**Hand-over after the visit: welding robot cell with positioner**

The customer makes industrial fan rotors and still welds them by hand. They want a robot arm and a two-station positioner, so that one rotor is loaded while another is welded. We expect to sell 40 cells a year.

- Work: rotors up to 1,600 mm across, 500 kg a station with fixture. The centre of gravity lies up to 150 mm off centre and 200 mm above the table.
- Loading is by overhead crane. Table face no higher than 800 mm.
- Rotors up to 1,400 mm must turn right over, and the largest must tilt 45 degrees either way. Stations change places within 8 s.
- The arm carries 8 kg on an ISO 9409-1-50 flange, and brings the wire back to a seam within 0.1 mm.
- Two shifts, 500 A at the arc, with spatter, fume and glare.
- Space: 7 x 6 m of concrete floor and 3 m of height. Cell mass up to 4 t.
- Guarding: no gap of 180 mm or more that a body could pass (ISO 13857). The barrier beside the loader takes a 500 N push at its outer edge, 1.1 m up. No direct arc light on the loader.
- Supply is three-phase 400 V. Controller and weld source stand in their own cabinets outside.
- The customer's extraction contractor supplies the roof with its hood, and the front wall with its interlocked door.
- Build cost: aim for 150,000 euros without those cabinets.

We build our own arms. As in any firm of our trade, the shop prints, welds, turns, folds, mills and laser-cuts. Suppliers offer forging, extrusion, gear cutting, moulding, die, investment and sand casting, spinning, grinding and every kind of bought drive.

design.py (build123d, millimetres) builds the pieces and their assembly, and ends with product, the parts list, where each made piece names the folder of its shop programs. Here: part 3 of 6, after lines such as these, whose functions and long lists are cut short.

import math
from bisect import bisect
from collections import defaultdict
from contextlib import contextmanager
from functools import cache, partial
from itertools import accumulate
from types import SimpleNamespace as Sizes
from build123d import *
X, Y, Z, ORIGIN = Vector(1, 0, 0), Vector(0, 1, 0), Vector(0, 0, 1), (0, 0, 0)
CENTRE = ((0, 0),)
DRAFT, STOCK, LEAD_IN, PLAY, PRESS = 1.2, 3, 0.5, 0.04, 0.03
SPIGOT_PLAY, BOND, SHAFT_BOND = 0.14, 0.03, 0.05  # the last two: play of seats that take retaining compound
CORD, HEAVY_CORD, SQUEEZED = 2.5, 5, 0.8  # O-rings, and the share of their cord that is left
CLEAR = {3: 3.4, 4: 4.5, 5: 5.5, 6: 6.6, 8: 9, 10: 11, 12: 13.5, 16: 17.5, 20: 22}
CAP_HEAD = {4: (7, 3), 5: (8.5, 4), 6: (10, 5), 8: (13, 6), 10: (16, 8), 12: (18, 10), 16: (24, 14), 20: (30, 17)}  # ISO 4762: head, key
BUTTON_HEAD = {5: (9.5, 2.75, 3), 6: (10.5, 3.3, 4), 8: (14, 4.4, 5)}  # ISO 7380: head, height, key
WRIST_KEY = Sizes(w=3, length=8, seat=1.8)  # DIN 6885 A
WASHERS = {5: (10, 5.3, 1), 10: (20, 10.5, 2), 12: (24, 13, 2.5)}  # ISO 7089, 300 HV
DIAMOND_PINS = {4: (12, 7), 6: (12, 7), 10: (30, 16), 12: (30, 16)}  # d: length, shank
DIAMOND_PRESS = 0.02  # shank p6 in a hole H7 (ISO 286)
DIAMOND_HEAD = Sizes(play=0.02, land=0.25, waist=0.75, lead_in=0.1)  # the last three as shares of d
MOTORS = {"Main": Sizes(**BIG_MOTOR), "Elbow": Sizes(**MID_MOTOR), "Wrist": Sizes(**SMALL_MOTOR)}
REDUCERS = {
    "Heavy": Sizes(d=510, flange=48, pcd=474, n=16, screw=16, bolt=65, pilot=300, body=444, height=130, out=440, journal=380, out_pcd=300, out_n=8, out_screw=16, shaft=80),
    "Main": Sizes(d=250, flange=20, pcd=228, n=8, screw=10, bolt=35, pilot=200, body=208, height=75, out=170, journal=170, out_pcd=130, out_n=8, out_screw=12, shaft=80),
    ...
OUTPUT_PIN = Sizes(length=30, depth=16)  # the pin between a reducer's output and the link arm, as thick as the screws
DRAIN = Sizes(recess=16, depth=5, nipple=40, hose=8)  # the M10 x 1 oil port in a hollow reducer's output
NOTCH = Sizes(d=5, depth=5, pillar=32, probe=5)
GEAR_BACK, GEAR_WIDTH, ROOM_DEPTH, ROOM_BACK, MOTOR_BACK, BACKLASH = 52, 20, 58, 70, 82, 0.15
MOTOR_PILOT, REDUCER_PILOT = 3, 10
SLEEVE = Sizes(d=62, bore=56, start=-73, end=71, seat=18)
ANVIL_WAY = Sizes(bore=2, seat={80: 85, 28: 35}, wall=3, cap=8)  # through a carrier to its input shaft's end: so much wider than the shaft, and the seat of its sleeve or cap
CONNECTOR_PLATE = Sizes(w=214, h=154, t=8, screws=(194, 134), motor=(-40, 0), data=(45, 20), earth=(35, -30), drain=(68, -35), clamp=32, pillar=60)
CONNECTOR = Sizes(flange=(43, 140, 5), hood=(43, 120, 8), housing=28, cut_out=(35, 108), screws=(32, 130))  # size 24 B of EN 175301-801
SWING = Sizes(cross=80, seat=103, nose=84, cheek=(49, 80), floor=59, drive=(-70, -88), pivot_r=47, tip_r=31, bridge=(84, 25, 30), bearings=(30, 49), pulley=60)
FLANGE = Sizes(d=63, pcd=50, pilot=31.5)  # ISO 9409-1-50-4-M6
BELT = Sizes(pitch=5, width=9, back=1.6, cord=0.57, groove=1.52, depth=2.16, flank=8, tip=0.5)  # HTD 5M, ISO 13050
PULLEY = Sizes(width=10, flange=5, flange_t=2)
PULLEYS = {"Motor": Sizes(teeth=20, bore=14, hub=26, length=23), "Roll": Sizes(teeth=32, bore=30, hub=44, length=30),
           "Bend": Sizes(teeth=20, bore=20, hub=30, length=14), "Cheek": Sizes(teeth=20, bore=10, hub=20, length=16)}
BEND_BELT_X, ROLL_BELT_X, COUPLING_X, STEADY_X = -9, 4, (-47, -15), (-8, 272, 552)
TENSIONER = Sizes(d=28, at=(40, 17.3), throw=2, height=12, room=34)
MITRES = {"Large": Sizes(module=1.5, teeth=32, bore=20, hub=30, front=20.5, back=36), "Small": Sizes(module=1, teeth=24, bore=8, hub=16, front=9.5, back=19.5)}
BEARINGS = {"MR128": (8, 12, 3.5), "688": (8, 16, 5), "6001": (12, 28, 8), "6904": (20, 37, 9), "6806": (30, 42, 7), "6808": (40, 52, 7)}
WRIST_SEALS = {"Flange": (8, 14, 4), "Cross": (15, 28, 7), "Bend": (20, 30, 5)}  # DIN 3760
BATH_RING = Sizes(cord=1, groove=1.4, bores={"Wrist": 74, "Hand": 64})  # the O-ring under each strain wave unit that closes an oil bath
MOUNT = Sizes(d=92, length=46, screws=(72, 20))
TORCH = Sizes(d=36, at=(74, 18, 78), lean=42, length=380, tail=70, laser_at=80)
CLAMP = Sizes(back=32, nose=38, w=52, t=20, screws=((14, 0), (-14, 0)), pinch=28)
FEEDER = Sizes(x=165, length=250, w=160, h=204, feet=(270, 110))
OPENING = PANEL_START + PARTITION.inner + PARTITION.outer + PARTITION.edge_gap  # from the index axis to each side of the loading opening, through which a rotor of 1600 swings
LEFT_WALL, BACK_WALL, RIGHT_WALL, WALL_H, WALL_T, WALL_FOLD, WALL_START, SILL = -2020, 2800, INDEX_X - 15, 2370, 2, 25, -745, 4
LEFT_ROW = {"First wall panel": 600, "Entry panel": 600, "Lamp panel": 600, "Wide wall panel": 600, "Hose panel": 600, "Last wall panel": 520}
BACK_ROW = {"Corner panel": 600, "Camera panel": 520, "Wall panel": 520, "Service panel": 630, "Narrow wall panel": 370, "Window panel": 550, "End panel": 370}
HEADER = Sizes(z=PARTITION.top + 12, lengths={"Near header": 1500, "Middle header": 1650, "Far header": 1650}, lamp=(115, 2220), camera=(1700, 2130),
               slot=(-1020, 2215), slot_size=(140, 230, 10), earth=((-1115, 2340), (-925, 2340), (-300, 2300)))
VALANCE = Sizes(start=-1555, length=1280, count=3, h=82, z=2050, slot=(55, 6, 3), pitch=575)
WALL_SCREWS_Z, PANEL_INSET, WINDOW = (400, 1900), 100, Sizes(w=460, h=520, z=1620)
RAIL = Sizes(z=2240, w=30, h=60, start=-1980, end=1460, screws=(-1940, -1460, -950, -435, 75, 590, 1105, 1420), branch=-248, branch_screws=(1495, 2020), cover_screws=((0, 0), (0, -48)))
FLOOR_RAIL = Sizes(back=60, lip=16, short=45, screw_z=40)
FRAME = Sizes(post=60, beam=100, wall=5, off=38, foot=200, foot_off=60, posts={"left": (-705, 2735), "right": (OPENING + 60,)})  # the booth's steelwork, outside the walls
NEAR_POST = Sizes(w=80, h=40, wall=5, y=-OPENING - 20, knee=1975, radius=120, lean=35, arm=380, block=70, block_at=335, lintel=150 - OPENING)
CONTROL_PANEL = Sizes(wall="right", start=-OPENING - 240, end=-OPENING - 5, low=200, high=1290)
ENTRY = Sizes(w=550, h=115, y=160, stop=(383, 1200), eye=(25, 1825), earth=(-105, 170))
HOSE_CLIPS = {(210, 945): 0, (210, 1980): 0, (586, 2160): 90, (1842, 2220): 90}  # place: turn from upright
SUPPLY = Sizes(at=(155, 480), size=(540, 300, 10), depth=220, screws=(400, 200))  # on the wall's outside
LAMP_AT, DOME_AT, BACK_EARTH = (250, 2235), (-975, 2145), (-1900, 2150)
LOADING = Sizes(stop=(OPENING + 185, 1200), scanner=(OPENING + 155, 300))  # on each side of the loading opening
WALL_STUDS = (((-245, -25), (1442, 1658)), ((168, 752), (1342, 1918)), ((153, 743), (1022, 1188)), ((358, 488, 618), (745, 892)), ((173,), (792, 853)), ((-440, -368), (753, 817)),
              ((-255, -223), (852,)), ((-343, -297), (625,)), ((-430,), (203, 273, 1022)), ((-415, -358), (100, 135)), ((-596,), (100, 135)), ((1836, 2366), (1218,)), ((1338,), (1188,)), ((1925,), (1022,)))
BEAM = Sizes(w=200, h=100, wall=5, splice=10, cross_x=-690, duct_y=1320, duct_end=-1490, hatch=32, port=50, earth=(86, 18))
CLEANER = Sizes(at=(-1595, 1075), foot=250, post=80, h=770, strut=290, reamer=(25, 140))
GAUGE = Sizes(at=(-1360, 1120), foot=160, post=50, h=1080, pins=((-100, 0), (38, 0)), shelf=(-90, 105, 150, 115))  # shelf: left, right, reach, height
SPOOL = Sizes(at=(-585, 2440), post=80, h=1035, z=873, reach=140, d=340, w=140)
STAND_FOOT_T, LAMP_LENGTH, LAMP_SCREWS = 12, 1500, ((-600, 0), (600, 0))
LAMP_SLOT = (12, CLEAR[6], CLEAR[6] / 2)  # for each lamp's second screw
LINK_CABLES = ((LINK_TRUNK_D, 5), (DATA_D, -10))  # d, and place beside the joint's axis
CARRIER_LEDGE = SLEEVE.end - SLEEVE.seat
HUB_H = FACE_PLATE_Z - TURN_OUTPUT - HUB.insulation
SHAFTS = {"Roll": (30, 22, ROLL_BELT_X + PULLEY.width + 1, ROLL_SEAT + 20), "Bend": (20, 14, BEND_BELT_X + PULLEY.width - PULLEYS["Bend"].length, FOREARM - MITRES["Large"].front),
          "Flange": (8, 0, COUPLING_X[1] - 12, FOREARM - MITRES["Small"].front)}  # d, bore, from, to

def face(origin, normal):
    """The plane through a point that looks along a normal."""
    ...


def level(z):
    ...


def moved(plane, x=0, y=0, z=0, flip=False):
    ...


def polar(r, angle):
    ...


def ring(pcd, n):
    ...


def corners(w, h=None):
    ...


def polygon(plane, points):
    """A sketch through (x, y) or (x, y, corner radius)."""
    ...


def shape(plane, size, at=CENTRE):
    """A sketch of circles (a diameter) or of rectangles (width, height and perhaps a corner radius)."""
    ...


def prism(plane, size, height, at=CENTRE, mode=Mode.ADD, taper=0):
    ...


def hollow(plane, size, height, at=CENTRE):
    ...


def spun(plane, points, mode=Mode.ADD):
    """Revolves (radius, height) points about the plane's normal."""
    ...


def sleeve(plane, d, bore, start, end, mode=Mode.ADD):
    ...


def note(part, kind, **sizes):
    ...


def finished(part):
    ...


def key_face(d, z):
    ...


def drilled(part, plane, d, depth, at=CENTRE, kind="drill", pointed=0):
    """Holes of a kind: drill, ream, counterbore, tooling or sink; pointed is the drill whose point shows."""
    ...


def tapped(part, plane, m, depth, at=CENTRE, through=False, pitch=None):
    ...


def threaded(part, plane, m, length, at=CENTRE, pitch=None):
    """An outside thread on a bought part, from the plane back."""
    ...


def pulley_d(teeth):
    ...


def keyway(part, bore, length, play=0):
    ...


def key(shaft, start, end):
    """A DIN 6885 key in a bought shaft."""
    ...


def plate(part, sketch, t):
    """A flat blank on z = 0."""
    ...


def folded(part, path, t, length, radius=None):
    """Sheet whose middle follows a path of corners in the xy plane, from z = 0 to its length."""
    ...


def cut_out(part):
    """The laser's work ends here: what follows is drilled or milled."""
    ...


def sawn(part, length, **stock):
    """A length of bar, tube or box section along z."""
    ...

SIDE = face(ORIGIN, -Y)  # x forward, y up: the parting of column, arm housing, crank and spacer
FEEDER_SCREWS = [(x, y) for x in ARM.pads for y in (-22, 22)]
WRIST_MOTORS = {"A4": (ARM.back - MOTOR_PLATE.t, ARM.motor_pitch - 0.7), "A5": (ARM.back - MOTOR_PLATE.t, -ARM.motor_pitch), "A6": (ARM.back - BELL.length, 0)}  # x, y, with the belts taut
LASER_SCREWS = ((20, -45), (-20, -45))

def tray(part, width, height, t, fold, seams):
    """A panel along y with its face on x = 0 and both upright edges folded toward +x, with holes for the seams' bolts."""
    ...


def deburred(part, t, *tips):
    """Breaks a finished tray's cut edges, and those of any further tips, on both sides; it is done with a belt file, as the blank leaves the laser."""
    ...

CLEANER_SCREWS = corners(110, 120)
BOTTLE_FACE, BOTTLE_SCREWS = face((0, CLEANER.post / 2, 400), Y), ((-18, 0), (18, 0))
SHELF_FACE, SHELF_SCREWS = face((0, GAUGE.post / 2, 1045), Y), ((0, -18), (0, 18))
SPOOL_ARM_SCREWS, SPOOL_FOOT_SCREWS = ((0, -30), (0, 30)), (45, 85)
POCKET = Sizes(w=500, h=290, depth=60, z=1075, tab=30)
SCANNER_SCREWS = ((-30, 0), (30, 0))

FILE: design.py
@cache
def make_cleaner_post():
    with BuildPart() as p:
        sawn(p, CLEANER.h - STAND_FOOT_T, type="box", w=CLEANER.post, h=CLEANER.post, wall=6, r=12)
        tapped(p, moved(BOTTLE_FACE, y=STAND_FOOT_T), 6, 6, BOTTLE_SCREWS, through=True)
    return finished(p)


@cache
def make_cleaner_strut():
    post, toe = CLEANER.post / 2, CLEANER.foot / 2 - 8
    with BuildPart() as p:
        plate(p, polygon(Plane.XY, [(toe - 30, 0), (toe, 0), (post + 6, CLEANER.strut), (post, CLEANER.strut), (post, CLEANER.strut - 95)]), 8)
    return finished(p)


@cache
def make_cleaner_head():
    with BuildPart() as p:
        plate(p, shape(Plane.XY, (136, 150, 8)), 8)
        hollow(Plane.XY, CLEAR[8], 8, CLEANER_SCREWS)
    return finished(p)


@cache
def make_bottle_holder():
    """A trough on the post; x leaves the post, y is up."""
    with BuildPart() as p:
        folded(p, [(1, 20), (1, -60), (95, -60), (95, -15)], 2, 90)
        hollow(Plane.YZ, CLEAR[6], 2, [(0, 45 + x) for x, _ in BOTTLE_SCREWS])
        hollow(face((48, -59, 45), -Y), CLEAR[6], 2)
    return finished(p)


@cache
def make_gauge_post():
    with BuildPart() as p:
        sawn(p, GAUGE.h - STAND_FOOT_T, type="box", w=GAUGE.post, h=GAUGE.post, wall=6, r=9)
        tapped(p, moved(SHELF_FACE, y=STAND_FOOT_T), 6, 6, SHELF_SCREWS, through=True)
    return finished(p)


@cache
def make_gauge_head():
    with BuildPart() as p:
        plate(p, shape(Plane.XY, (180, GAUGE.post - 2, 5), [(-32, 0)]), STAND_FOOT_T)
        cut_out(p)
        tapped(p, level(STAND_FOOT_T), 12, STAND_FOOT_T, GAUGE.pins, through=True, pitch=1)
    return finished(p)


@cache
def make_gauge_shelf():
    """A bracket with slanted, pierced cheeks."""
    left, right, reach, height = GAUGE.shelf
    with BuildPart() as p:
        folded(p, [(left, reach), (left, 1.5), (right, 1.5), (right, reach)], 3, height)
        for outline in ([(25, 0), (reach, 0), (reach, height - 18)], [(30, 32, 4), (reach - 36, height - 17, 4), (30, height - 17, 4)]):
            extrude(polygon(Plane.YZ, outline), 200, both=True, mode=Mode.SUBTRACT)
        hollow(SIDE, CLEAR[6], -3, [(0, 35 + y) for _, y in SHELF_SCREWS])
    return finished(p)


@cache
def make_shelf_plate():
    left, right, reach, _ = GAUGE.shelf
    with BuildPart() as p:
        plate(p, shape(Plane.XY, (right - left + 9, reach + 3, 4), [((left + right) / 2, (reach + 3) / 2)]), 6)
    return finished(p)


@cache
def make_spool_post():
    """Slotted aluminium profile."""
    half = SPOOL.post / 2
    side = [(half, -half)] + [point for y in (-20, 20) for point in ((half, y - 4), (half - 10, y - 4), (half - 10, y + 4), (half, y + 4))]
    outline = [(x * c - y * s, x * s + y * c) for c, s in ((1, 0), (0, 1), (-1, 0), (0, -1)) for x, y in side]
    bore = [(26, -26), (26, 26), (-26, 26), (-26, -26)]
    with BuildPart() as p:
        extrude(polygon(Plane.XY, outline), SPOOL.h)
        extrude(polygon(Plane.XY, bore), SPOOL.h, mode=Mode.SUBTRACT)
        note(p, "saw", length=SPOOL.h, section=dict(type="polygon", outline=outline, holes=[bore]))
        tapped(p, face((-half, 0, SPOOL.z), -X), 8, 14, SPOOL_ARM_SCREWS, through=True)
        for way in (Y, -Y):
            for z in SPOOL_FOOT_SCREWS:
                tapped(p, face(way * half + Z * z, way), 8, 14, through=True)
    return finished(p)


@cache
def make_spool_foot():
    with BuildPart() as p:
        folded(p, [(3, 105), (3, 3), (100, 3)], 6, SPOOL.post, 8)
        hollow(Plane.YZ, CLEAR[8], 6, [(z, SPOOL.post / 2) for z in SPOOL_FOOT_SCREWS])
        hollow(SIDE, CLEAR[12], -6, [(70, SPOOL.post / 2)])
    return finished(p)


@cache
def make_spool_arm():
    with BuildPart() as p:
        plate(p, shape(Plane.XY, (SPOOL.reach + 80, 100, 10), [(-SPOOL.reach / 2, 0)]), 8)
        hollow(Plane.XY, CLEAR[8], 8, [(x - dx, y) for x, y in SPOOL_ARM_SCREWS for dx in (0, SPOOL.reach)])
    return finished(p)


def panel_row(wall, start, widths):
    seams = list(accumulate(widths.values(), initial=start))
    return {name: Sizes(wall=wall, start=a, end=b, middle=(a + b) / 2) for name, a, b in zip(widths, seams, seams[1:])}


def about(centre, places):
    return [(centre[0] + u, centre[1] + z) for u, z in places]


def on_both_sides(place):
    return [(side * place[0], place[1]) for side in (1, -1)]


JAMB_END = BACK_WALL - WALL_FOLD
JAMB = JAMB_END - OPENING
PANELS = {**panel_row("back", LEFT_WALL, BACK_ROW), **panel_row("left", WALL_START, LEFT_ROW), **panel_row("right", JAMB_END - JAMB, {"Jamb": JAMB})}
HEADERS = panel_row("right", JAMB_END - sum(HEADER.lengths.values()), HEADER.lengths)
FLOOR_RAILS = {"Short floor rail": [*LEFT_ROW][:1], "Left floor rail": [*LEFT_ROW][2:5], "Corner floor rail": [*LEFT_ROW][5:],
               "Back floor rail": [*BACK_ROW][:3], "End floor rail": [*BACK_ROW][3:], "Jamb rail": ["Jamb"]}


def fixings(names, z):
    """Near both edges of each panel."""
    return [(u, z) for name, panel in (PANELS | HEADERS).items() if name in names for u in (panel.start + PANEL_INSET, panel.end - PANEL_INSET)]


FRAME_Z = WALL_H - FRAME.beam / 2
FRAME_SPANS = {"left": (WALL_START, JAMB_END), "right": (NEAR_POST.lintel, JAMB_END - 10)}
FRAME_TIES = {"left": fixings(LEFT_ROW, FRAME_Z), "right": fixings(HEADERS, FRAME_Z) + [(header.middle, FRAME_Z) for header in HEADERS.values()]}
POST_TIES = [(y, z) for y in FRAME.posts["right"] for z in WALL_SCREWS_Z]
CORNER_BOLTS = [(x + WALL_FOLD - 10, z) for x in (LEFT_WALL, RIGHT_WALL) for z in WALL_SCREWS_Z]
RAIL_SCREWS = [(x, RAIL.z) for x in RAIL.screws] + [(RAIL.branch, z) for z in RAIL.branch_screws]
STUD_PLACES = [(u, z) for places, heights in WALL_STUDS for u in places for z in heights]
POCKET_SCREWS = about((0, POCKET.z + POCKET.h / 2), corners(POCKET.w + POCKET.tab + 4, POCKET.h - 60))
POCKET_AT, WINDOW_AT, WINDOW_SCREWS = (PANELS["Service panel"].middle, 0), (PANELS["Window panel"].middle, WINDOW.z), corners(WINDOW.w - 60, WINDOW.h + 30)
VALANCE_PLACES = [(VALANCE.start + (k + 0.5) * VALANCE.length, VALANCE.z) for k in range(VALANCE.count)]
VALANCE_SCREWS = [(y + side * VALANCE.pitch / 2, z) for y, z in VALANCE_PLACES for side in (1, -1)]
WALL_HOLES = {
    "left": {CLEAR[5]: FRAME_TIES["left"], (ENTRY.w, 2 * ENTRY.h, 8): [(ENTRY.y, 0)], LAMP_SLOT: about(LAMP_AT, LAMP_SCREWS[1:]),
             CLEAR[6]: [*fixings(LEFT_ROW.keys() - {"Entry panel"}, FLOOR_RAIL.screw_z), *HOSE_CLIPS, *STUD_PLACES, ENTRY.stop, ENTRY.eye, ENTRY.earth,
                        *about(SUPPLY.at, corners(*SUPPLY.screws)), *about(LAMP_AT, LAMP_SCREWS[:1])]},
    "back": {CLEAR[12]: [DOME_AT], (WINDOW.w, WINDOW.h, 5): [WINDOW_AT],
             CLEAR[6]: [*fixings(BACK_ROW, FLOOR_RAIL.screw_z), *CORNER_BOLTS, *RAIL_SCREWS, BACK_EARTH, *about(WINDOW_AT, WINDOW_SCREWS), *about(POCKET_AT, POCKET_SCREWS)]},
    "right": {CLEAR[5]: FRAME_TIES["right"] + POST_TIES + VALANCE_SCREWS, CLEAR[12]: [HEADER.camera], HEADER.slot_size: [HEADER.slot], LAMP_SLOT: about(HEADER.lamp, LAMP_SCREWS[1:]),
              CLEAR[6]: [*fixings(["Jamb"], FLOOR_RAIL.screw_z), *HEADER.earth, *about(HEADER.lamp, LAMP_SCREWS[:1]), *on_both_sides(LOADING.stop),
                         *(place for centre in on_both_sides(LOADING.scanner) for place in about(centre, SCANNER_SCREWS))]},
}


def wall_holes(panel, sheet, low, high):
    """Cuts those of a wall's holes that fall on one of its panels."""
    for size, places in WALL_HOLES[panel.wall].items():
        if own := [(u, z) for u, z in places if panel.start < u < panel.end and low <= z < high]:
            extrude(shape(sheet, size, own), WALL_T, both=True, mode=Mode.SUBTRACT)


@cache
def make_wall_panel(name):
    panel = PANELS[name]
    top = HEADER.z if panel.wall == "right" else WALL_H
    with BuildPart() as p:
        tray(p, panel.end - panel.start, top - SILL, WALL_T, WALL_FOLD, [z - SILL for z in WALL_SCREWS_Z])
        wall_holes(panel, moved(Plane.YZ, -panel.start, -SILL), 0, top)
        deburred(p, WALL_T)
    return finished(p)


@cache
def make_floor_rail(name):
    """The channel in which a run of panels stands; it runs along z, and +y is up."""
    r, t, names = FLOOR_RAIL, WALL_T, FLOOR_RAILS[name]
    start, end = PANELS[names[0]].start + r.short, PANELS[names[-1]].end - r.short
    with BuildPart() as p:
        folded(p, [(-t / 2, r.back), (-t / 2, t / 2), (WALL_FOLD + t, t / 2), (WALL_FOLD + t, r.lip)], t, end - start)
        hollow(Plane.YZ, CLEAR[6], -t, [(z, end - u) for u, z in fixings(names, r.screw_z)])
        hollow(SIDE, CLEAR[8], -t, [(x, end - u) for u, x in fixings(names, WALL_FOLD / 2 + 1)])
    return finished(p)


@cache
def make_frame_post():
    f = FRAME
    with BuildPart() as p:
        sawn(p, WALL_H - f.beam - STAND_FOOT_T, type="box", w=f.post, h=f.post, wall=f.wall, r=2 * f.wall)
        tapped(p, face((f.post / 2, 0, -STAND_FOOT_T), X), 5, f.wall, [(0, z) for z in WALL_SCREWS_Z], through=True)
    return finished(p)


@cache
def make_near_post():
    n = NEAR_POST
    with BuildPart() as p:
        with BuildLine(Plane.YZ) as path:
            upright = Line((0, 0), (0, n.knee - STAND_FOOT_T))
            knee = JernArc(upright @ 1, upright % 1, n.radius, -n.lean)
            Line(knee @ 1, knee @ 1 + (knee % 1) * n.arm)
        with BuildSketch():
            RectangleRounded(n.w, n.h, 2 * n.wall)
            offset(amount=-n.wall, mode=Mode.SUBTRACT)
        sweep(path=path.line)
    return finished(p)


@cache
def make_lintel_block():
    with BuildPart() as p:
        sawn(p, NEAR_POST.block, type="rect", w=WALL_T + FRAME.off, h=NEAR_POST.h, r=1)
    return finished(p)


@cache
def make_control_panel():
    c = CONTROL_PANEL
    with BuildPart() as p:
        tray(p, c.end - c.start, c.high - c.low, WALL_T, WALL_FOLD, [])
        wall_holes(c, moved(Plane.YZ, -c.start, -c.low), c.low, c.high)
        deburred(p, WALL_T)
    return finished(p)


@cache
def make_frame_beam(wall):
    f, (start, end) = FRAME, FRAME_SPANS[wall]
    with BuildPart() as p:
        sawn(p, end - start, type="box", w=f.post, h=f.beam, wall=f.wall, r=2 * f.wall)
        tapped(p, face((f.post / 2, 0, -start), X), 5, f.wall, [(0, y) for y, _ in FRAME_TIES[wall]], through=True)
    return finished(p)


@cache
def make_wall_pocket():
    half, t = POCKET.w / 2, WALL_T
    with BuildPart() as p:
        folded(p, [(t / 2, -half - POCKET.tab), (t / 2, -half), (POCKET.depth, -half), (POCKET.depth, half), (t / 2, half), (t / 2, half + POCKET.tab)], t, POCKET.h)
        hollow(Plane.YZ, CLEAR[6], t, [(y, z - POCKET.z) for y, z in POCKET_SCREWS])
    return finished(p)


def rail(part, length, screws, cover_screw):
    front = face((RAIL.w / 2, 0, 0), X)
    sawn(part, length, type="box", w=RAIL.w, h=RAIL.h, wall=5, r=8)
    drilled(part, front, CLEAR[6], RAIL.w, [(0, z) for z in screws])
    tapped(part, front, 5, 5, [(0, cover_screw)], through=True)


@cache
def make_wall_rail():
    with BuildPart() as p:
        rail(p, RAIL.end - RAIL.start, [x - RAIL.start for x in RAIL.screws], RAIL.branch - RAIL.start)
    return finished(p)


@cache
def make_rail_branch():
    foot = POCKET.z + POCKET.h
    with BuildPart() as p:
        rail(p, RAIL.z - RAIL.h / 2 - foot, [z - foot for z in RAIL.branch_screws], RAIL.z + RAIL.cover_screws[1][1] - foot)
    return finished(p)


@cache
def make_branch_cover():
    half = [(55, RAIL.h / 2, 2), (55, -RAIL.h / 2, 2), (RAIL.h / 2, -62, 2)]
    with BuildPart() as p:
        plate(p, polygon(Plane.XY, half + [(-x, y, r) for x, y, r in half[::-1]]), 3)
        hollow(Plane.XY, CLEAR[5], 3, RAIL.cover_screws)
    return finished(p)


@cache
def make_header(name):
    """Closes the wall above the partition; it runs along z, and +y is down."""
    header = HEADERS[name]
    length = header.end - header.start
    with BuildPart() as p:
        tray(p, WALL_H - HEADER.z, length, WALL_T, WALL_FOLD, (PANEL_INSET, length - PANEL_INSET))
        wall_holes(header, Plane((0, WALL_H, -header.start), x_dir=Z, z_dir=X), HEADER.z, WALL_H)
        deburred(p, WALL_T)
    return finished(p)


@cache
def make_valance():
    """Set on its slots close above the partition, against the arc's light."""
    v = VALANCE
    with BuildPart() as p:
        plate(p, shape(Plane.XY, (v.length - 2, v.h, 2)), WALL_T)
        hollow(Plane.XY.rotated((0, 0, 90)), v.slot, WALL_T, [(0, side * v.pitch / 2) for side in (1, -1)])
    return finished(p)


# ---------------------------------------------------------------- bought parts

def hexagon(plane, flats, height, mode=Mode.ADD):
    extrude(polygon(plane, ring(flats / math.cos(math.pi / 6), 6)), height, mode=mode)


@cache
def make_screw(m, length):
    head, flats = CAP_HEAD[m]
    with BuildPart() as p:
        spun(Plane.XY, [(0, -length), (m / 2, -length), (m / 2, 0), (head / 2, 0), (head / 2, 0.9 * m), (head / 2 - 0.1 * m, m), (0, m)])
        hexagon(level(m), flats, -0.55 * m, Mode.SUBTRACT)
    return finished(p)


@cache
def make_button_screw(m, length):
    head, height, flats = BUTTON_HEAD[m]
    with BuildPart() as p:
        spun(Plane.XY, [(0, -length), (m / 2, -length), (m / 2, 0), (head / 2, 0), (head / 2, 0.3 * height), (0.4 * m, height), (0, height)])
        hexagon(level(height), flats, -0.6 * height, Mode.SUBTRACT)
    return finished(p)


@cache
def make_anchor_bolt(m, grip):
    """Its length in the concrete isn't drawn"""
    with BuildPart() as p:
        sleeve(Plane.XY, m, 0, -grip, 1.4 * m)
        prism(Plane.XY, 1.9 * m, 3)
        hexagon(level(3), 1.5 * m, 0.9 * m)
    return finished(p)


@cache
def make_tapping_screw():
    with BuildPart() as p:
        spun(Plane.XY, [(0, -9.5), (1.45, -8), (1.45, 0), (2.8, 0), (2.8, 1.4), (1.6, 2.2), (0, 2.2)])
    return finished(p)


@cache
def make_key():
    k = WRIST_KEY
    with BuildPart() as p:
        prism(level(-k.seat), (k.length - BOND, k.w - BOND, (k.w - BOND) / 2), k.w)
    return finished(p)


@cache
def make_nut(m, flats, height):
    with BuildPart() as p:
        hexagon(Plane.XY, flats, height)
        hollow(Plane.XY, m, height)
    return finished(p)


@cache
def make_ring(d, bore, length):
    """A bearing's ring, bush, seal, spacer, cap or dowel; rubber is drawn as moulded, into what it presses on."""
    with BuildPart() as p:
        sleeve(Plane.XY, d, bore, 0, length)
    return finished(p)


@cache
def make_diamond_pin(d):
    """Its head bears on two lands along y, and is relieved along x."""
    (length, shank), head = DIAMOND_PINS[d], DIAMOND_HEAD
    relief = [(head.land / 2, 0.5), (head.waist / 2, 0), (head.land / 2, -0.5), (1, -0.5), (1, 0.5)]
    with BuildPart() as p:
        prism(Plane.XY, d + DIAMOND_PRESS, shank)
        prism(Plane.XY, d - head.play, length)
        rims = p.edges().filter_by(GeomType.CIRCLE).sort_by(Axis.Z)
        chamfer([rims[0], rims[-1]], head.lead_in * d)
        for side in (d, -d):
            extrude(polygon(level(shank), [(side * x, side * y) for x, y in relief]), length, dir=Z, mode=Mode.SUBTRACT)
    return finished(p)


@cache
def make_o_ring(bore, cord):
    with BuildPart() as p:
        Torus((bore + cord) / 2, cord / 2)
    return finished(p)


@cache
def make_insulating_bush():
    """Its collar shrouds the washer and the screw's head."""
    with BuildPart() as p:
        sleeve(Plane.XY, 15.8, 12.2, 21 - HUB_H, 0)
        sleeve(Plane.XY, 27.6, 12.2, 0, 3)
        sleeve(Plane.XY, 27.6, 24.4, 3, 19)
    return finished(p)


def motor_inside(size):
    """Places along a servo motor: front bearing, stator, rear bearing, brake and resolver, each (from, to)."""
    m = MOTORS[size]
    span = lambda a, b: (-b * m.length, -a * m.length)
    return Sizes(bore=0.8 * m.side, gap=0.46 * m.side, race=2 * m.shaft, front=span(0.02, 0.07), stator=span(0.12, 0.56), rear=span(0.61, 0.66), brake=span(0.68, 0.82), resolver=span(0.86, 0.94))


def motor_sockets(size):
    """The power and the resolver socket; both look toward the flange."""
    m = MOTORS[size]
    return [Pos((m.side + m.plug) / 2 + 4, side * (m.plug / 2 + 4), 50 - m.length) for side in (1, -1)]


@cache
def make_motor_case(size):
    m, inside = MOTORS[size], motor_inside(size)
    half, cut = m.side / 2, (m.pcd / 2 - CAP_HEAD[m.screw][0] / 2 - 1.5) * math.sqrt(2) - m.side / 2
    with BuildPart() as p:
        prism(Plane.XY, (m.side, m.side, m.side / 12), -m.flange)
        prism(Plane.XY, m.pilot - PLAY, MOTOR_PILOT)
        extrude(polygon(level(-m.flange), [(half, -cut), (half, cut), (cut, half), (-cut, half), (-half, cut), (-half, -cut), (-cut, -half), (cut, -half)]), m.flange + 16 - m.length)
        chamfer(p.edges().group_by(Axis.Z)[0], 3)
        for share in (0.1, 0.6, 0.7):  # seams of the end shields and the brake's housing
            with BuildSketch(level(-share * m.length)) as seam_line:
                Rectangle(m.side, m.side)
                Rectangle(m.side - 2, m.side - 2, mode=Mode.SUBTRACT)
            extrude(seam_line.sketch, 1.5, mode=Mode.SUBTRACT)
        spun(level(-m.length), [(0, 0), (0.32 * m.side, 0, 4), (0.33 * m.side, 17), (0, 17)])
        for socket in motor_sockets(size):
            prism(Plane(socket), (m.plug + 10, m.plug + 3, 5), -27, [(-3.5, 0)])
            threaded(p, Plane(socket).offset(10), m.plug, 10, pitch=1)
        hollow(Plane.XY, CLEAR[m.screw], -m.flange, ring(m.pcd, 4))
        hollow(level(MOTOR_PILOT), m.shaft + 2, -m.length)
        for d, span in ((inside.race, inside.front), (inside.bore, inside.stator), (inside.race, inside.rear), (inside.bore, inside.brake), (inside.gap, inside.resolver)):
            sleeve(Plane.XY, d, 0, *span, Mode.SUBTRACT)
    return finished(p)


@cache
def make_motor_part(size, part):
    m, inside = MOTORS[size], motor_inside(size)
    d, bore = {"stator": (inside.bore, inside.gap), "front": (inside.race, m.shaft + PLAY), "brake": (inside.bore, m.shaft + 1), "resolver": (inside.gap, m.shaft + 1)}[part]
    with BuildPart() as p:
        sleeve(Plane.XY, d, bore, *getattr(inside, part))
    return finished(p)

@cache
def make_rotor(size):
    m, inside = MOTORS[size], motor_inside(size)
    with BuildPart() as p:
        sleeve(Plane.XY, m.shaft, 0, inside.resolver[0], 4)
        sleeve(Plane.XY, m.shaft - BOND, 0, 4, m.reach)
        sleeve(Plane.XY, inside.gap - 1, 0, inside.stator[0] + 1, inside.stator[1] - 1)
        key(m.shaft, m.reach - GEAR_WIDTH, m.reach - 1)
    return finished(p)


PLUG_LENGTH = 42


@cache
def make_plug(m):
    """A keyed round plug with its coupling nut."""
    with BuildPart() as p:
        spun(Plane.XY, [(0, 0), (m / 2 + 2, 0), (m / 2 + 2, 16), (m / 2, 17), (m / 2, 32), (m / 3, PLUG_LENGTH), (0, PLUG_LENGTH)])
        tapped(p, face(ORIGIN, -Z), m, 11, through=True, pitch=1)
    return finished(p)


def cycloid_inside(size):
    u = REDUCERS[size]
    top, width = u.height - (18 if size == "Heavy" else 6), round(u.height / 7)
    first, second = 10, top - 7 - width
    return Sizes(top=top, race=u.body - 12, width=width, bearings=(first, second), room=(first + width, second), posts=ring((u.journal + u.shaft) / 2, 6), post=(u.journal - u.shaft) / 4)


@cache
def make_cycloid_case(size):
    u, inside = REDUCERS[size], cycloid_inside(size)
    with BuildPart() as p:
        sleeve(Plane.XY, u.pilot - PLAY, u.pilot - 16, -REDUCER_PILOT, 0)
        sleeve(Plane.XY, u.d, u.pilot - 16, 0, u.flange)
        sleeve(Plane.XY, u.body, u.pilot - 16, u.flange, inside.top)
        if size == "Heavy":  # castellated round its screws
            sleeve(Plane.XY, u.d, u.body - 2, u.flange, 2 * u.flange)
            for k in range(u.n):
                hollow(level(u.flange).rotated((0, 0, 360 * (k + 0.5) / u.n)), (60, 46), u.flange, [(u.body / 2 + 31, 0)])
            prism(level(2 * u.flange).rotated((0, 0, 180 / u.n)), 18, 12, ring(u.pcd + 8, u.n))
        sleeve(Plane.XY, inside.race, 0, 8, inside.top, Mode.SUBTRACT)
        sleeve(Plane.XY, inside.race + 1, u.journal + 5, *inside.room)
        hollow(Plane.XY, CLEAR[u.screw], u.flange, ring(u.pcd, u.n))
    return finished(p)


def drain_port(size):
    return moved(level(REDUCERS[size].height - DRAIN.depth), REDUCERS[size].out_pcd / 2)


@cache
def make_cycloid_carrier(size):
    """Its open centre lets a press's anvil bear on the input shaft's end."""
    u, inside, seat = REDUCERS[size], cycloid_inside(size), ANVIL_WAY.seat[REDUCERS[size].shaft]
    with BuildPart() as p:
        sleeve(Plane.XY, u.journal, 0, inside.bearings[0], inside.room[0])
        prism(level(inside.room[0]), inside.post, inside.room[1] - inside.room[0], inside.posts)
        sleeve(Plane.XY, u.journal, 0, inside.room[1], inside.top + 1)
        sleeve(Plane.XY, u.out - PLAY, 0, inside.top + 1, u.height)
        sleeve(Plane.XY, seat + 2 * ANVIL_WAY.wall, 0, CARRIER_LEDGE - 2, u.height)
        hollow(Plane.XY, u.shaft + 0.1, inside.room[0])
        hollow(level(CARRIER_LEDGE), u.shaft + ANVIL_WAY.bore, -2)
        hollow(level(CARRIER_LEDGE), seat + SHAFT_BOND, u.height)
        spun(level(u.height), [(0, 0), (seat / 2 + 1, 0), (seat / 2 - 1, -2), (0, -2)], Mode.SUBTRACT)
        if u.shaft > SLEEVE.d:
            hollow(drain_port(size), DRAIN.recess, DRAIN.depth)
            hollow(drain_port(size), 9, inside.room[1] + DRAIN.depth - u.height)
            tapped(p, drain_port(size), 10, 12, through=True, pitch=1)
        hollow(level(u.height), u.out_screw + 0.02, OUTPUT_PIN.depth - OUTPUT_PIN.length - 1, [(-u.out_pcd / 2, 0)])
        tapped(p, level(u.height), u.out_screw, round(1.5 * u.out_screw) + 2, ring(u.out_pcd, u.out_n), through=True)
    return finished(p)


@cache
def make_cycloid_disc(size):
    """Its lobes aren't drawn"""
    u, inside = REDUCERS[size], cycloid_inside(size)
    t = (inside.room[1] - inside.room[0]) / 2 - 0.5
    with BuildPart() as p:
        prism(Plane.XY, u.journal + 1, t, [(1.5, 0)])
        hollow(Plane.XY, u.shaft + 12, t)
        hollow(Plane.XY, inside.post, t, inside.posts)
    return finished(p)


@cache
def make_cycloid_input(size):
    shaft = REDUCERS[size].shaft
    bore, shoulder = (SLEEVE.d + 2) * (shaft > SLEEVE.d), GEAR_WIDTH - GEAR_BACK
    with BuildPart() as p:
        sleeve(Plane.XY, shaft + (0.05 if bore else PRESS), bore, -GEAR_BACK, shoulder)
        sleeve(Plane.XY, shaft + 10, bore, shoulder, 9.9)
        sleeve(Plane.XY, shaft, bore, 9.9, 48)
        sleeve(Plane.XY, shaft + 6, bore, cycloid_inside(size).room[0] + 0.1, 48)
        key(shaft, 1 - GEAR_BACK, shoulder)
    return finished(p)


@cache
def make_circular_spline(size):
    u = REDUCERS[size]
    with BuildPart() as p:
        sleeve(Plane.XY, u.pilot - PLAY, u.out + 4, -4, 0)
        sleeve(Plane.XY, u.d, u.out + 0.5, 0, u.flange)
        sleeve(Plane.XY, u.body, u.out + 3, u.flange, 24)
        sleeve(Plane.XY, u.body, u.body - 5, 24, u.height - 5)
        if bore := BATH_RING.bores.get(size):
            sleeve(Plane.XY, bore + 2 * BATH_RING.groove, bore, 0, SQUEEZED * BATH_RING.cord, Mode.SUBTRACT)
        hollow(Plane.XY, CLEAR[u.screw], u.flange, ring(u.pcd, u.n))
    return finished(p)


@cache
def make_flexspline(size):
    """Drawn round and without teeth"""
    u = REDUCERS[size]
    with BuildPart() as p:
        sleeve(Plane.XY, u.out - PLAY, u.out - 2, 4.2, 24)
        sleeve(Plane.XY, u.out - PLAY, u.out_pcd - 14, 24, u.height)
        tapped(p, level(u.height), u.out_screw, 11, ring(u.out_pcd, u.out_n), through=True)
    return finished(p)


@cache
def make_wave_generator(size):
    u = REDUCERS[size]
    with BuildPart() as p:
        sleeve(Plane.XY, u.out - 2.1, u.shaft - PRESS, 4.1, 11)
        sleeve(Plane.XY, u.shaft + 9, u.shaft - PRESS, 11, 23.9)
    return finished(p)


@cache
def make_mitre_gear(size):
    """A ground Zerol bevel gear; its cone's apex is the origin, and a tooth stands on +x. Its flanks are drawn flat"""
    g = MITRES[size]
    m, r, toe = g.module, g.module * g.teeth / 2, 0.76
    on_cone = lambda h, k=1: (k * (r + h * m / math.sqrt(2)), k * (r - h * m / math.sqrt(2)))
    flank = ((0.9, -1.5), (0.68, 0), (0.24, 1))
    outline = [*flank, *((-w, h) for w, h in flank[::-1])]
    ends = [Wire.make_polygon([(on_cone(h, k)[0], k * w * m, on_cone(h, k)[1]) for w, h in outline]) for k in (0.995, toe + 0.005)]
    with BuildPart() as p:
        spun(Plane.XY, [(g.bore / 2, g.front), (on_cone(-2, toe)[0] - 1.5, g.front), on_cone(-2, toe), on_cone(-1.25, toe), on_cone(-1.25), on_cone(-2.5),
                        (g.hub / 2, on_cone(-2.5)[1]), (g.hub / 2, g.back), (g.bore / 2, g.back)])
        with PolarLocations(0, g.teeth):
            add(Solid.make_loft(ends, ruled=True))
        keyway(p, g.bore, g.back)
    return finished(p)


def belt_loop(wheels, out):
    """A sketch round wheels (x, y, radius), so far outside them; a roller on the belt's back has a negative radius."""
    spans = []
    for (x0, y0, r0), (x1, y1, r1) in zip(wheels, wheels[1:] + wheels[:1]):
        angle = math.degrees(math.atan2(y1 - y0, x1 - x0) - math.acos((r0 - r1) / math.hypot(x1 - x0, y1 - y0)))
        spans.append((Vector(x0, y0) + polar(r0 + out, angle), Vector(x1, y1) + polar(r1 + out, angle)))
    with BuildSketch(level((PULLEY.width - BELT.width) / 2)) as sketch:
        with BuildLine():
            for (a, b), (c, _) in zip(spans, spans[1:] + spans[:1]):
                Line(a, b)
                TangentArc(b, c, tangent=b - a)
        make_face()
    return sketch.sketch


@cache
def make_belt(name):
    """Its teeth aren't drawn"""
    r, motor = (pulley_d(PULLEYS[wheel].teeth) / 2 for wheel in (name, "Motor"))
    others = {"Roll": [(WRIST_MOTORS["A4"][1], 0, motor)], "Bend": [(WRIST_MOTORS["A5"][1], 0, motor)], "Cheek": [(SWING.cross, 0, r), (*TENSIONER.at, -TENSIONER.d / 2 - BELT.back)]}
    with BuildPart() as p:
        for out, mode in ((BELT.back, Mode.ADD), (0, Mode.SUBTRACT)):
            extrude(belt_loop([(0, 0, r), *others[name]], out), BELT.width, dir=Z, mode=mode)
    return finished(p)


@cache
def make_tensioner():
    """A roller on an eccentric hub, drawn as one"""
    t = TENSIONER
    with BuildPart() as p:
        prism(Plane.XY, 15, t.height)
        sleeve(Plane.XY, t.d, 0, t.height - PULLEY.width, t.height - 0.4)
        hollow(Plane.XY, CLEAR[5], t.height, [(t.throw, 0)])
    return finished(p)


@cache
def make_coupling():
    length, motor, shaft = COUPLING_X[1] - COUPLING_X[0], MOTORS["Wrist"].shaft, SHAFTS["Flange"][0]
    with BuildPart() as p:
        sleeve(Plane.XY, 26, shaft, 0, length)
        hollow(Plane.XY, motor, 19)
        for z in (12, 15, 18):
            sleeve(Plane.XY, 27, 22, z, z + 1.5, Mode.SUBTRACT)
        keyway(p, motor, 19)
        keyway(p, shaft, length)
    return finished(p)


@cache
def make_zeroing_gauge():
    """Drawn with its cap on and its pin drawn back."""
    with BuildPart() as p:
        spun(Plane.XY, [(0, 0), (8, 0), (8, 18, 2), (0, 18)])
        threaded(p, Plane.XY, 10, 10, pitch=1)
        prism(level(-10), NOTCH.d - 0.02, -NOTCH.probe)
    return finished(p)


@cache
def make_notch_pillar():
    with BuildPart() as p:
        hexagon(Plane.XY, 13, NOTCH.pillar)
        threaded(p, Plane.XY, 8, 8)
        hollow(level(NOTCH.pillar), NOTCH.d, -NOTCH.depth)
    return finished(p)


@cache
def make_screw_plug(m, pitch):
    with BuildPart() as p:
        prism(Plane.XY, m + 5, 4)
        threaded(p, Plane.XY, m, min(m, 12), pitch=pitch)
        hexagon(level(4), m / 2, -4, Mode.SUBTRACT)
    return finished(p)


@cache
def make_sunk_plug():
    with BuildPart() as p:
        threaded(p, Plane.XY, 10, 8, pitch=1)
        hexagon(Plane.XY, 5, -4, Mode.SUBTRACT)
    return finished(p)


@cache
def make_stud_part(d, height, m, pitch, neck=0, edge=2, stud=0):
    """A round fitting that is screwed in by its own stud."""
    with BuildPart() as p:
        spun(Plane.XY, [(0, neck), (d / 2, neck), (d / 2, neck + height, edge), (0, neck + height)])
        if neck:
            prism(Plane.XY, 2 * m, neck)
        threaded(p, Plane.XY, m, stud or min(m, 12), pitch=pitch)
    return finished(p)


@cache
def make_grommet(hole, wall, bore):
    r, lip = hole / 2, hole / 10
    with BuildPart() as p:
        spun(Plane.XY, [(bore / 2, -wall - 1), (r + 0.5, -wall - 1), (r + 0.5, -wall), (r, -wall), (r, 0), (r + lip, 0), (r + 0.6 * lip, 4), (bore / 2, 4)])
    return finished(p)


@cache
def make_cable_grip():
    with BuildPart() as p:
        add(make_grommet(50, 3, 0))
        for d, x in LINK_CABLES:
            hollow(level(4), d, -8, [(x, 0)])
    return finished(p)


@cache
def make_cable_clamp(pillar, *cables):
    """Holds cables (d, how much nearer than usual to the pillar)."""
    c = CONNECTOR_PLATE
    with BuildPart() as p:
        hexagon(Plane.XY, 13, pillar)
        threaded(p, Plane.XY, 8, c.t)
        prism(level(pillar), (c.clamp, 4), -12, [(c.clamp / 2, 0)])
        for wall, mode in ((6, Mode.ADD), (0, Mode.SUBTRACT)):
            for d, nearer in cables:
                prism(level(pillar), d + wall, -12, [(c.clamp - nearer, 0)], mode)
    return finished(p)


@cache
def make_hole_cap():
    r = BEAM.hatch / 2
    with BuildPart() as p:
        spun(Plane.XY, [(0, 0), (r - 2, 0), (r - 2, -BEAM.wall - 1), (r + 0.5, -BEAM.wall - 1), (r + 0.5, -BEAM.wall), (r, -BEAM.wall), (r, 0), (r + 3, 0), (r + 2, 2), (0, 2)])
    return finished(p)


@cache
def make_edge_guard():
    with BuildPart() as p:
        prism(level(-3), (WALL_T + 4, ENTRY.w - 24), 12)
        hollow(Plane.XY, (WALL_T - 0.4, ENTRY.w), 9)
    return finished(p)


@cache
def make_slot_guard():
    w, h, r = HEADER.slot_size
    grown = lambda by: (w + 2 * by, h + 2 * by, r + by)
    with BuildPart() as p:
        prism(Plane.XY, grown(6), 3)
        prism(Plane.XY, grown(0), -WALL_T)
        prism(level(-WALL_T), grown(0.5), -1.5)
        hollow(level(3), grown(-4), -8)
    return finished(p)


@cache
def make_weld_camera():
    """Upright on its wall bracket; +y is up."""
    with BuildPart() as p:
        prism(Plane.XY, (50, 70, 6), 8)
        extrude(polygon(Plane.YZ, [(-22, 8), (22, 8), (2, 70), (-16, 70)]), 14, both=True)
        spun(face((0, -18, 85), Y), [(0, 0), (33, 0, 3), (33, 22), (35, 22), (35, 42), (28, 42), (28, 70, 22), (0, 70)])
        threaded(p, Plane.XY, 12, 16)
    return finished(p)


@cache
def make_hose_ring(stud):
    """Holds a hose along its y axis, on a stud or on a screw from behind."""
    with BuildPart() as p:
        prism(Plane.XY, 22, 16)
        sleeve(moved(SIDE, y=40), 64, 0, -13, 13)
        sleeve(moved(SIDE, y=40), 52, 0, -13, 13, Mode.SUBTRACT)
        if stud:
            threaded(p, Plane.XY, 10, 12)
        else:
            tapped(p, face(ORIGIN, -Z), 6, 11, through=True)
    return finished(p)


@cache
def make_motor_connector():
    with BuildPart() as p:
        prism(Plane.XY, CONNECTOR.flange, 4)
        prism(Plane.XY, CONNECTOR.hood, CONNECTOR.housing)
        prism(Plane.XY, (*(side - 1 for side in CONNECTOR.cut_out), 2), -20)
        hollow(Plane.XY, CLEAR[4], 4, corners(*CONNECTOR.screws))
    return finished(p)


@cache
def make_connector_hood():
    with BuildPart() as p:
        prism(Plane.XY, CONNECTOR.hood, 60, taper=2)
        prism(face((0, -50, 34), -Y), 34, 32)
    return finished(p)


@cache
def make_flanged_box(size, height, foot, screws):
    with BuildPart() as p:
        prism(Plane.XY, foot, 6)
        prism(Plane.XY, size, height)
        hollow(Plane.XY, CLEAR[6], 6, screws)
    return finished(p)


@cache
def make_block(size, height, m=0, screws=CENTRE, edge=2):
    """A cased unit that is screwed on from behind."""
    with BuildPart() as p:
        prism(Plane.XY, size, height)
        fillet(p.edges().group_by(Axis.Z)[-1], edge)
        if m:
            tapped(p, face(ORIGIN, -Z), m, 2 * m + 1, screws, through=True)
    return finished(p)


KNOB_FACE = face((22, 94, 125), Y)


@cache
def make_feeder_drive():
    f = FEEDER
    with BuildPart() as p:
        prism(Plane.XY, (f.feet[0] + 20, f.w - 16, 10), 6)
        prism(Plane.XY, (f.length, f.w - 16, 10), 14)
        prism(Plane.XY, (f.length - 16, f.w - 60, 10), f.h - 6, [(-4, -22)])
        prism(face((f.length / 2 - 14, -10, 112), X), 46, 70)
        spun(face((f.length / 2 + 56, -10, 112), X), [(0, 0), *((21 - k // 2 % 2 * 2, 12 * ((k + 1) // 2)) for k in range(26)), (0, 156)])
        for z, d in ((105, 18), (160, 26)):
            prism(face((14 - f.length / 2, -10, z), -X), d, 70)
        hollow(Plane.XY, 14, 5, [(x - f.x, y) for x, y in FEEDER_SCREWS])
        hollow(Plane.XY, CLEAR[6], 6, corners(*f.feet))
        tapped(p, moved(KNOB_FACE, z=-66), 10, 16, through=True)
    return finished(p)


@cache
def make_feeder_cover():
    f, side = FEEDER, face((0, 28, 0), -Y)
    with BuildPart() as p:
        extrude(polygon(side, [(-100, 14, 8), (95, 14, 25), (112, 70, 30), (116, f.h + 6, 14), (-92, f.h + 6, 14)]), -58)
        fillet(p.edges().group_by(Axis.Y)[-1], 7)
        prism(face((15, 86, 132), Y), (100, 136, 18), 8, taper=30)
        for x, z in corners(132, 104):  # its four screws
            screw = face((15 + x, 86, 128 + z), Y)
            sleeve(screw, 10, 8, -3, 0, Mode.SUBTRACT)
            hexagon(screw, 3, -2.5, Mode.SUBTRACT)
        hollow(KNOB_FACE, CLEAR[10], -66)
    return finished(p)


@cache
def make_feeder_knob():
    with BuildPart() as p:
        spun(Plane.XY, [(0, 0), (29, 0), (27, 26, 5), (0, 26)])
        threaded(p, Plane.XY, 10, 78)
    return finished(p)


@cache
def make_breakaway_mount():
    r, length = MOUNT.d / 2, MOUNT.length
    with BuildPart() as p:
        spun(Plane.XY, [(0, -2), ((FLANGE.pilot - PLAY) / 2, -2), ((FLANGE.pilot - PLAY) / 2, 0), (r - 10, 0), (r - 10, 8), (r, 12), (r, 28), (r - 3, 28), (r - 3, 32), (r - 1, 32), (r - 1, length), (0, length)])
        hollow(Plane.XY, CLEAR[6], length, ring(FLANGE.pcd, 4))
        hollow(level(11), 11, length, ring(FLANGE.pcd, 4))
        hollow(Plane.XY, 6, 6, [(FLANGE.pcd / 2, 0)])
        tapped(p, level(length), 6, 12, corners(*MOUNT.screws), through=True)
    return finished(p)


NECK_START, NECK_BEND, NOZZLE = 112, 14, 85
NOZZLE_FRAME = Pos(0, 0, TORCH.length - NOZZLE) * Rot(0, -NECK_BEND, 0)


@cache
def make_torch_body():
    r = TORCH.d / 2
    with BuildPart() as p:
        spun(Plane.XY, [(0, -TORCH.tail), (r, -TORCH.tail), (r, CLAMP.t), (r + 8, CLAMP.t), (r + 8, 48), (r + 5, 52), (r + 5, TORCH.laser_at), (r, TORCH.laser_at), (r, NECK_START), (0, NECK_START)])
        tapped(p, level(NECK_START), 16, 14, through=True, pitch=1)
    return finished(p)


@cache
def make_torch_neck():
    with BuildPart() as p:
        spun(level(NECK_START), [(0, 0), (13, 0), (13, 22), (9.5, 28), (9, TORCH.length - NOZZLE - NECK_START + 4), (0, TORCH.length - NOZZLE - NECK_START + 4)])
        threaded(p, level(NECK_START), 16, 12, pitch=1)
        spun(Plane(NOZZLE_FRAME), [(0, -4), (12.5, -4), (12.5, NOZZLE - 22), (9, NOZZLE), (7.5, NOZZLE), (9, NOZZLE - 22), (3, NOZZLE - 22), (2, NOZZLE), (0, NOZZLE)])
    return finished(p)


@cache
def make_laser_sensor():
    with BuildPart() as p:
        extrude(polygon(Plane.YZ, [(-22, 0), (-58, 0), (-96, 56, 4), (-20, 84, 6), (14, 22, 6), (-22, 14)]), 27, both=True)
        tapped(p, Plane.XY.rotated((0, 180, 0)), 6, 11, LASER_SCREWS, through=True)
    return finished(p)


@cache
def make_torch_cleaner():
    """Reamer station with its nozzle clamp, a wire cutter in front and a bin under it."""
    x, y = CLEANER.reamer
    with BuildPart() as p:
        prism(Plane.XY, (140, 200, 5), 110, [(10, 15)])
        prism(level(85), (136, 262, 5), 240, [(16, 48)])
        extrude(polygon(face((20, -83, 0), -Y), [(-72, 75), (72, 75), (72, 200), (36, 255), (-36, 255), (-72, 200)]), 85)
        prism(level(255), (120, 70, 5), 30, [(20, -117)])
        prism(level(-55), (130, 100, 5), 95, [(-8, -150)])
        prism(level(40), (110, 40), 35, [(0, -140)])
        hollow(level(190), (90, 80), 140, [(x, y + 8)])
        extrude(polygon(moved(level(300), x, y), [(-46, -25), (-8, -25), (-20, 0), (-8, 25), (-46, 25)]), 30)
        prism(face((x + 18, y, 312), X), 24, 55)
        prism(level(325), 44, 32, [(50, 50)])
        hollow(level(190), 20, -60, [CLEANER.reamer])
        hollow(level(160), 40, -60, [CLEANER.reamer])
        tapped(p, face(ORIGIN, -Z), 8, 16, CLEANER_SCREWS, through=True)
    return finished(p)


@cache
def make_reamer():
    with BuildPart() as p:
        sleeve(Plane.XY, 39, 0, 100.1, 159.9)
        sleeve(Plane.XY, 20 - PLAY, 0, 159.9, 225)
        sleeve(Plane.XY, 14, 7, 225, 280)
        hollow(level(245), (16, 3), 35)
    return finished(p)


@cache
def make_bottle():
    with BuildPart() as p:
        spun(Plane.XY, [(0, 0), (42, 0, 4), (42, 190, 15), (22, 215), (22, 240), (0, 240)])
        tapped(p, face(ORIGIN, -Z), 6, 11, through=True)
    return finished(p)


@cache
def make_spool_case():
    r = SPOOL.d / 2
    with BuildPart() as p:
        spun(Plane.XY, [(0, 0), (60, 0), (r, 10, 18), (r, SPOOL.w - 10, 18), (60, SPOOL.w), (0, SPOOL.w)])
        sleeve(Plane.XY, 304, 52, 24, SPOOL.w - 24, Mode.SUBTRACT)
        hollow(face((-140, -25, SPOOL.w / 2), -X), (64, 84, 4), 40)
        tapped(p, face(ORIGIN, -Z), 8, 14, SPOOL_ARM_SCREWS, through=True)
    return finished(p)


@cache
def make_window():
    with BuildPart() as p:
        prism(Plane.XY, (WINDOW.w + 30, WINDOW.h + 60), 12)
        tapped(p, face(ORIGIN, -Z), 6, 12, WINDOW_SCREWS, through=True)
    return finished(p)


@cache
def make_strip_light():
    with BuildPart() as p:
        prism(level(WALL_FOLD), (LAMP_LENGTH, 84, 30), 62)
        fillet(p.edges().group_by(Axis.Z)[-1], 25)
        prism(Plane.XY, (30, 60), WALL_FOLD, LAMP_SCREWS)
        tapped(p, face(ORIGIN, -Z), 6, 13, LAMP_SCREWS, through=True)
    return finished(p)


@cache
def make_stop_bolt():
    with BuildPart() as p:
        spun(Plane.XY, [(0, 0), (17, 0), (17, 2), (11, 7, 8), (0, 8)])
        threaded(p, Plane.XY, 12, 45)
    return finished(p)


def make_bearing_ring(code, which):
    bore, d, width = BEARINGS[code]
    split = bore + 0.32 * (d - bore)
    return make_ring(split, bore, width) if which == "inner" else make_ring(d, split + 0.06, width)


def make_cycloid_ring(size, which):
    u, inside = REDUCERS[size], cycloid_inside(size)
    if which == "seal":  # its lip is drawn as moulded, into the journal
        return make_ring(inside.race, u.journal - 0.12 * (inside.race - u.journal), 6)
    return make_ring(inside.race, u.journal + 0.06, inside.width)


def make_carrier_cap(size):
    """Its rubber rim is drawn as moulded, 2% over its seat."""
    return make_ring(1.02 * ANVIL_WAY.seat[REDUCERS[size].shaft], 0, ANVIL_WAY.cap)


def make_input_bearing(size):
    return make_ring(REDUCERS[size].out + 0.5, REDUCERS[size].shaft + 0.06, 4)


def make_crossed_roller(size):
    u = REDUCERS[size]
    return make_ring(u.body - 5, u.out + 0.02, u.height - 29)


# ---------------------------------------------------------------- where each copy goes, and in which order

ORANGE, BLACK, GREY, LIGHT, RED = "#f4680f paint", "black paint", "#a9abad paint", "#d3d4d6 paint", "#dc3a26 plastic"
# The foundry delivers every A356 casting in temper T6.
IRON, CAST_ALU, ALU, STEEL, SHEET, C45, GEAR_STEEL = "ductile iron", "aluminium A356", "aluminium 6061-T6", "mild steel S235", "steel DC01", "steel C45", "case-hardening steel 16MnCr5"
FLIP = Rot(180, 0, 0)
MOTOR_NAMES = {"Main": ("AC servo motor 400 V 3 kW 12 N m 8 A, 130 flange, 4500 rpm, with shaft seal, thermal protector, 24 V brake and resolver", 11000),
               "Elbow": ("AC servo motor 400 V 1.6 kW 5 N m 4 A, 110 flange, 4500 rpm, with shaft seal, thermal protector, 24 V brake and resolver", 6500),
               "Wrist": ("AC servo motor 400 V 0.4 kW 1.3 N m 1.5 A, 60 flange, 6000 rpm, with thermal protector, 24 V brake and resolver", 2100)}
REDUCER_NAMES = {"Heavy": ("hollow cycloidal reducer size 500, 119:1, with main bearings", 155000, 119), "Main": ("hollow cycloidal reducer size 120, 35:1, with main bearings", 19500, 35),
                 "Elbow": ("cycloidal reducer size 50, 81:1, with main bearings", 6500, 81),
                 "Roll": ("sealed hollow strain wave reducer size 25, 50:1, with crossed roller bearing for a tilting moment of 250 N m", 1600, 50),
                 "Wrist": ("sealed strain wave reducer size 20, 80:1, with crossed roller bearing", 1000, 80),
                 "Hand": ("sealed strain wave reducer size 17, 50:1, with crossed roller bearing", 700, 50)}

PIECES, PLACES, BODIES = {}, defaultdict(list), defaultdict(list, frame=[])
JOINS, JOINTS, COUPLES, DRIVES, CABLES, MOUNTED, ORDER, PLUGS = [], [], [], [], [], [], [], {}
steps = [ORDER]


def made(name, material, finish):
    PIECES[name] = {"folder": name.lower().replace(" ", "_"), "material": material, "finish": finish}
    return name


def bought(name, sold_as, finish=None, material="steel", grams=None, **more):
    PIECES[name] = {"bought": sold_as, **({"finish": finish, "material": material} if finish else {}), **({"grams": grams} if grams else {}), **more}
    return name


def point(frame, *xyz):
    return [round(v, 3) for v in (frame * Pos(*xyz or ORIGIN)).position]


def heading(frame, way=Z):
    return [round(v, 6) for v in ((frame * Pos(way)).position - frame.position).normalized()]


def copies(name, body, *places):
    names = [f"{name}-{len(PLACES[name]) + k + 1}" for k in range(len(places))]
    PLACES[name] += places
    BODIES[body] += names
    return names


def step(names, way, travel):
    steps[-1].append({"put": names, "from": way, "travel": travel})


def round_the_corner(frame, *moves):
    """The last step's way goes on with these moves."""
    last = steps[-1][-1]
    last["path"] = [list(Vector(last.pop("from")) * last.pop("travel")), *(list(Vector(heading(frame, move)) * move.length) for move in moves)]


def one_by_one():
    """The last step's copies come in one after another."""
    last = steps[-1].pop()
    steps[-1] += [{**last, "put": [copy]} for copy in last["put"]]


def put(name, body, place, way=Z, travel=100, join=None, to=()):
    """One copy, which comes in from a direction of its own frame."""
    (copy,) = copies(name, body, place)
    step([copy], heading(place, way), travel)
    JOINS.extend([copy, other, join] for other in ([to] if isinstance(to, str) else to))
    return copy


@contextmanager
def aside(name, frame, way, travel):
    """What is put here is built on the bench first."""
    steps.append([])
    yield
    group = steps.pop()
    steps[-1].append({"group": name, "steps": group})
    step([f"@{name}"], heading(frame, way), travel)


def several(name, body, frame, at, travel):
    names = copies(name, body, *(frame * Pos(x, y) for x, y in at))
    step(names, heading(frame), travel)
    return names


def screws(m, length, body, frame, at=CENTRE, z=0, travel=0):
    """Class 12.9. Every screw and nut of arm and positioner is set with thread locker."""
    return several(bought(f"Screw M{m}x{length}", f"ISO4762 M{m}x{length}", "blackened steel" if length == 55 or m < 10 and (m, length) != (8, 16) else "zinc steel"), body, frame * Pos(0, 0, z), at, travel or length + 10)


def buttons(m, length, body, frame, at=CENTRE, z=0):
    return several(bought(f"Button screw M{m}x{length}", f"ISO7380 M{m}x{length}"), body, frame * Pos(0, 0, z), at, length + 5)


def washers(m, body, frame, at, z=0, travel=25):
    """Gives the height on which the heads bear."""
    several(bought(f"Washer M{m}", f"ISO7089 M{m}"), body, frame * Pos(0, 0, z), at, travel)
    return z + WASHERS[m][2]


def nuts(m, body, frame, at, z, travel=20):
    return several(bought(f"Nut M{m}", f"ISO4032 M{m}"), body, frame * Pos(0, 0, z) * FLIP, [(x, -y) for x, y in at], travel)


def anchors(m, frame, at, z, travel=80):
    """Bolts that the hall's floor holds, named by the thickness that they clamp."""
    grip = round(point(frame, 0, 0, z)[2])
    name = bought(f"Anchor bolt M{m} for {grip}", f"concrete anchor bolt M{m} with nut and washer, clamps {grip}", "zinc steel")
    MOUNTED.extend(several(name, "frame", frame * Pos(0, 0, z), at, grip + travel))


def dowels(d, length, body, frame, at, depth, into):
    names = several(bought(f"Dowel {d}x{length}", f"ISO2338 {d}x{length}"), body, frame * Pos(0, 0, -depth), at, length)
    JOINS.extend([name, into, "press"] for name in names)


def diamond_pin(d, body, frame, at, into, other=(0, 0)):
    """Clocks a piece about its pilot or its other pin. The lands stand square to the line between the two, so that their distance may stray."""
    (length, shank), line = DIAMOND_PINS[d], math.degrees(math.atan2(at[1] - other[1], at[0] - other[0]))
    name = bought(f"Diamond pin {d}", f"hardened diamond locating pin {d} x {length}, shank p6", "steel")
    put(name, body, frame * Pos(*at, -shank) * Rot(0, 0, line), Z, length, "press", into)


def pin_pair(d, body, frame, at, into):
    """A round pin and a diamond pin."""
    (length, shank), (first, second) = DIAMOND_PINS[d], at
    dowels(d, length, body, frame, [first], shank, into)
    diamond_pin(d, body, frame, second, into, first)


def wrist_key(body, place, d, z, shaft):
    put(bought("Key", "parallel key DIN 6885 A, 3 x 3 x 8", "steel"), body, place * key_face(d, z).location, Z, 5, "glue", shaft)


def bearing(code, place, inner, outer, way, travel):
    """A ball bearing; inner and outer are (body, the copy that the ring sits on, its join), or only (body,) where the ring floats in its seat.
    Aluminium would let go of a pressed outer ring when warm."""
    sold_as = f"BEARING {code}" if code in ("688", "6001") else "sealed ball bearing {}, {} x {} x {}".format(code, *BEARINGS[code])
    rings = [copies(bought(f"Bearing {code} {which} ring", sold_as, "steel"), body, place)[0] for which, (body, *_) in (("inner", inner), ("outer", outer))]
    step(rings, heading(place, way), travel)
    JOINS.extend([copy, *seat] for copy, (_, *seat) in zip(rings, (inner, outer)) if seat)
    return rings[1]


def wrist_seal(name, body, place, way, travel, into):
    sold_as = "radial shaft seal DIN 3760 {} x {} x {}".format(*WRIST_SEALS[name])
    put(bought(f"{name} shaft seal", sold_as, "brown rubber", "rubber FKM"), body, place, way, travel, "press", into)


def grommet(hole, wall, bore, body, mouth, into):
    name = bought(f"Grommet {hole}x{wall}x{bore}", f"cable grommet {bore} for a {hole} hole in a {wall} wall", "black rubber", "rubber NBR")
    put(name, body, mouth, Z, wall + 10, "snap", into)


def o_ring(outside, cord, body, end):
    """Seals a gear room between a pilot's end and the floor of its bore, or between a flange's groove and its seat."""
    size = f"{outside - 2 * cord:g}x{cord:g}"
    put(bought(f"O-ring {size}", f"ORING {size}", "black rubber", "rubber NBR"), body, end * Pos(0, 0, SQUEEZED * cord / 2), travel=70)


def hinge(name, on, moves, frame, way=Z, limits=None):
    JOINTS.append({"name": name, "type": "hinge", "on": on, "moves": moves, "at": point(frame), "axis": heading(frame, way), **({"range": list(limits)} if limits else {})})
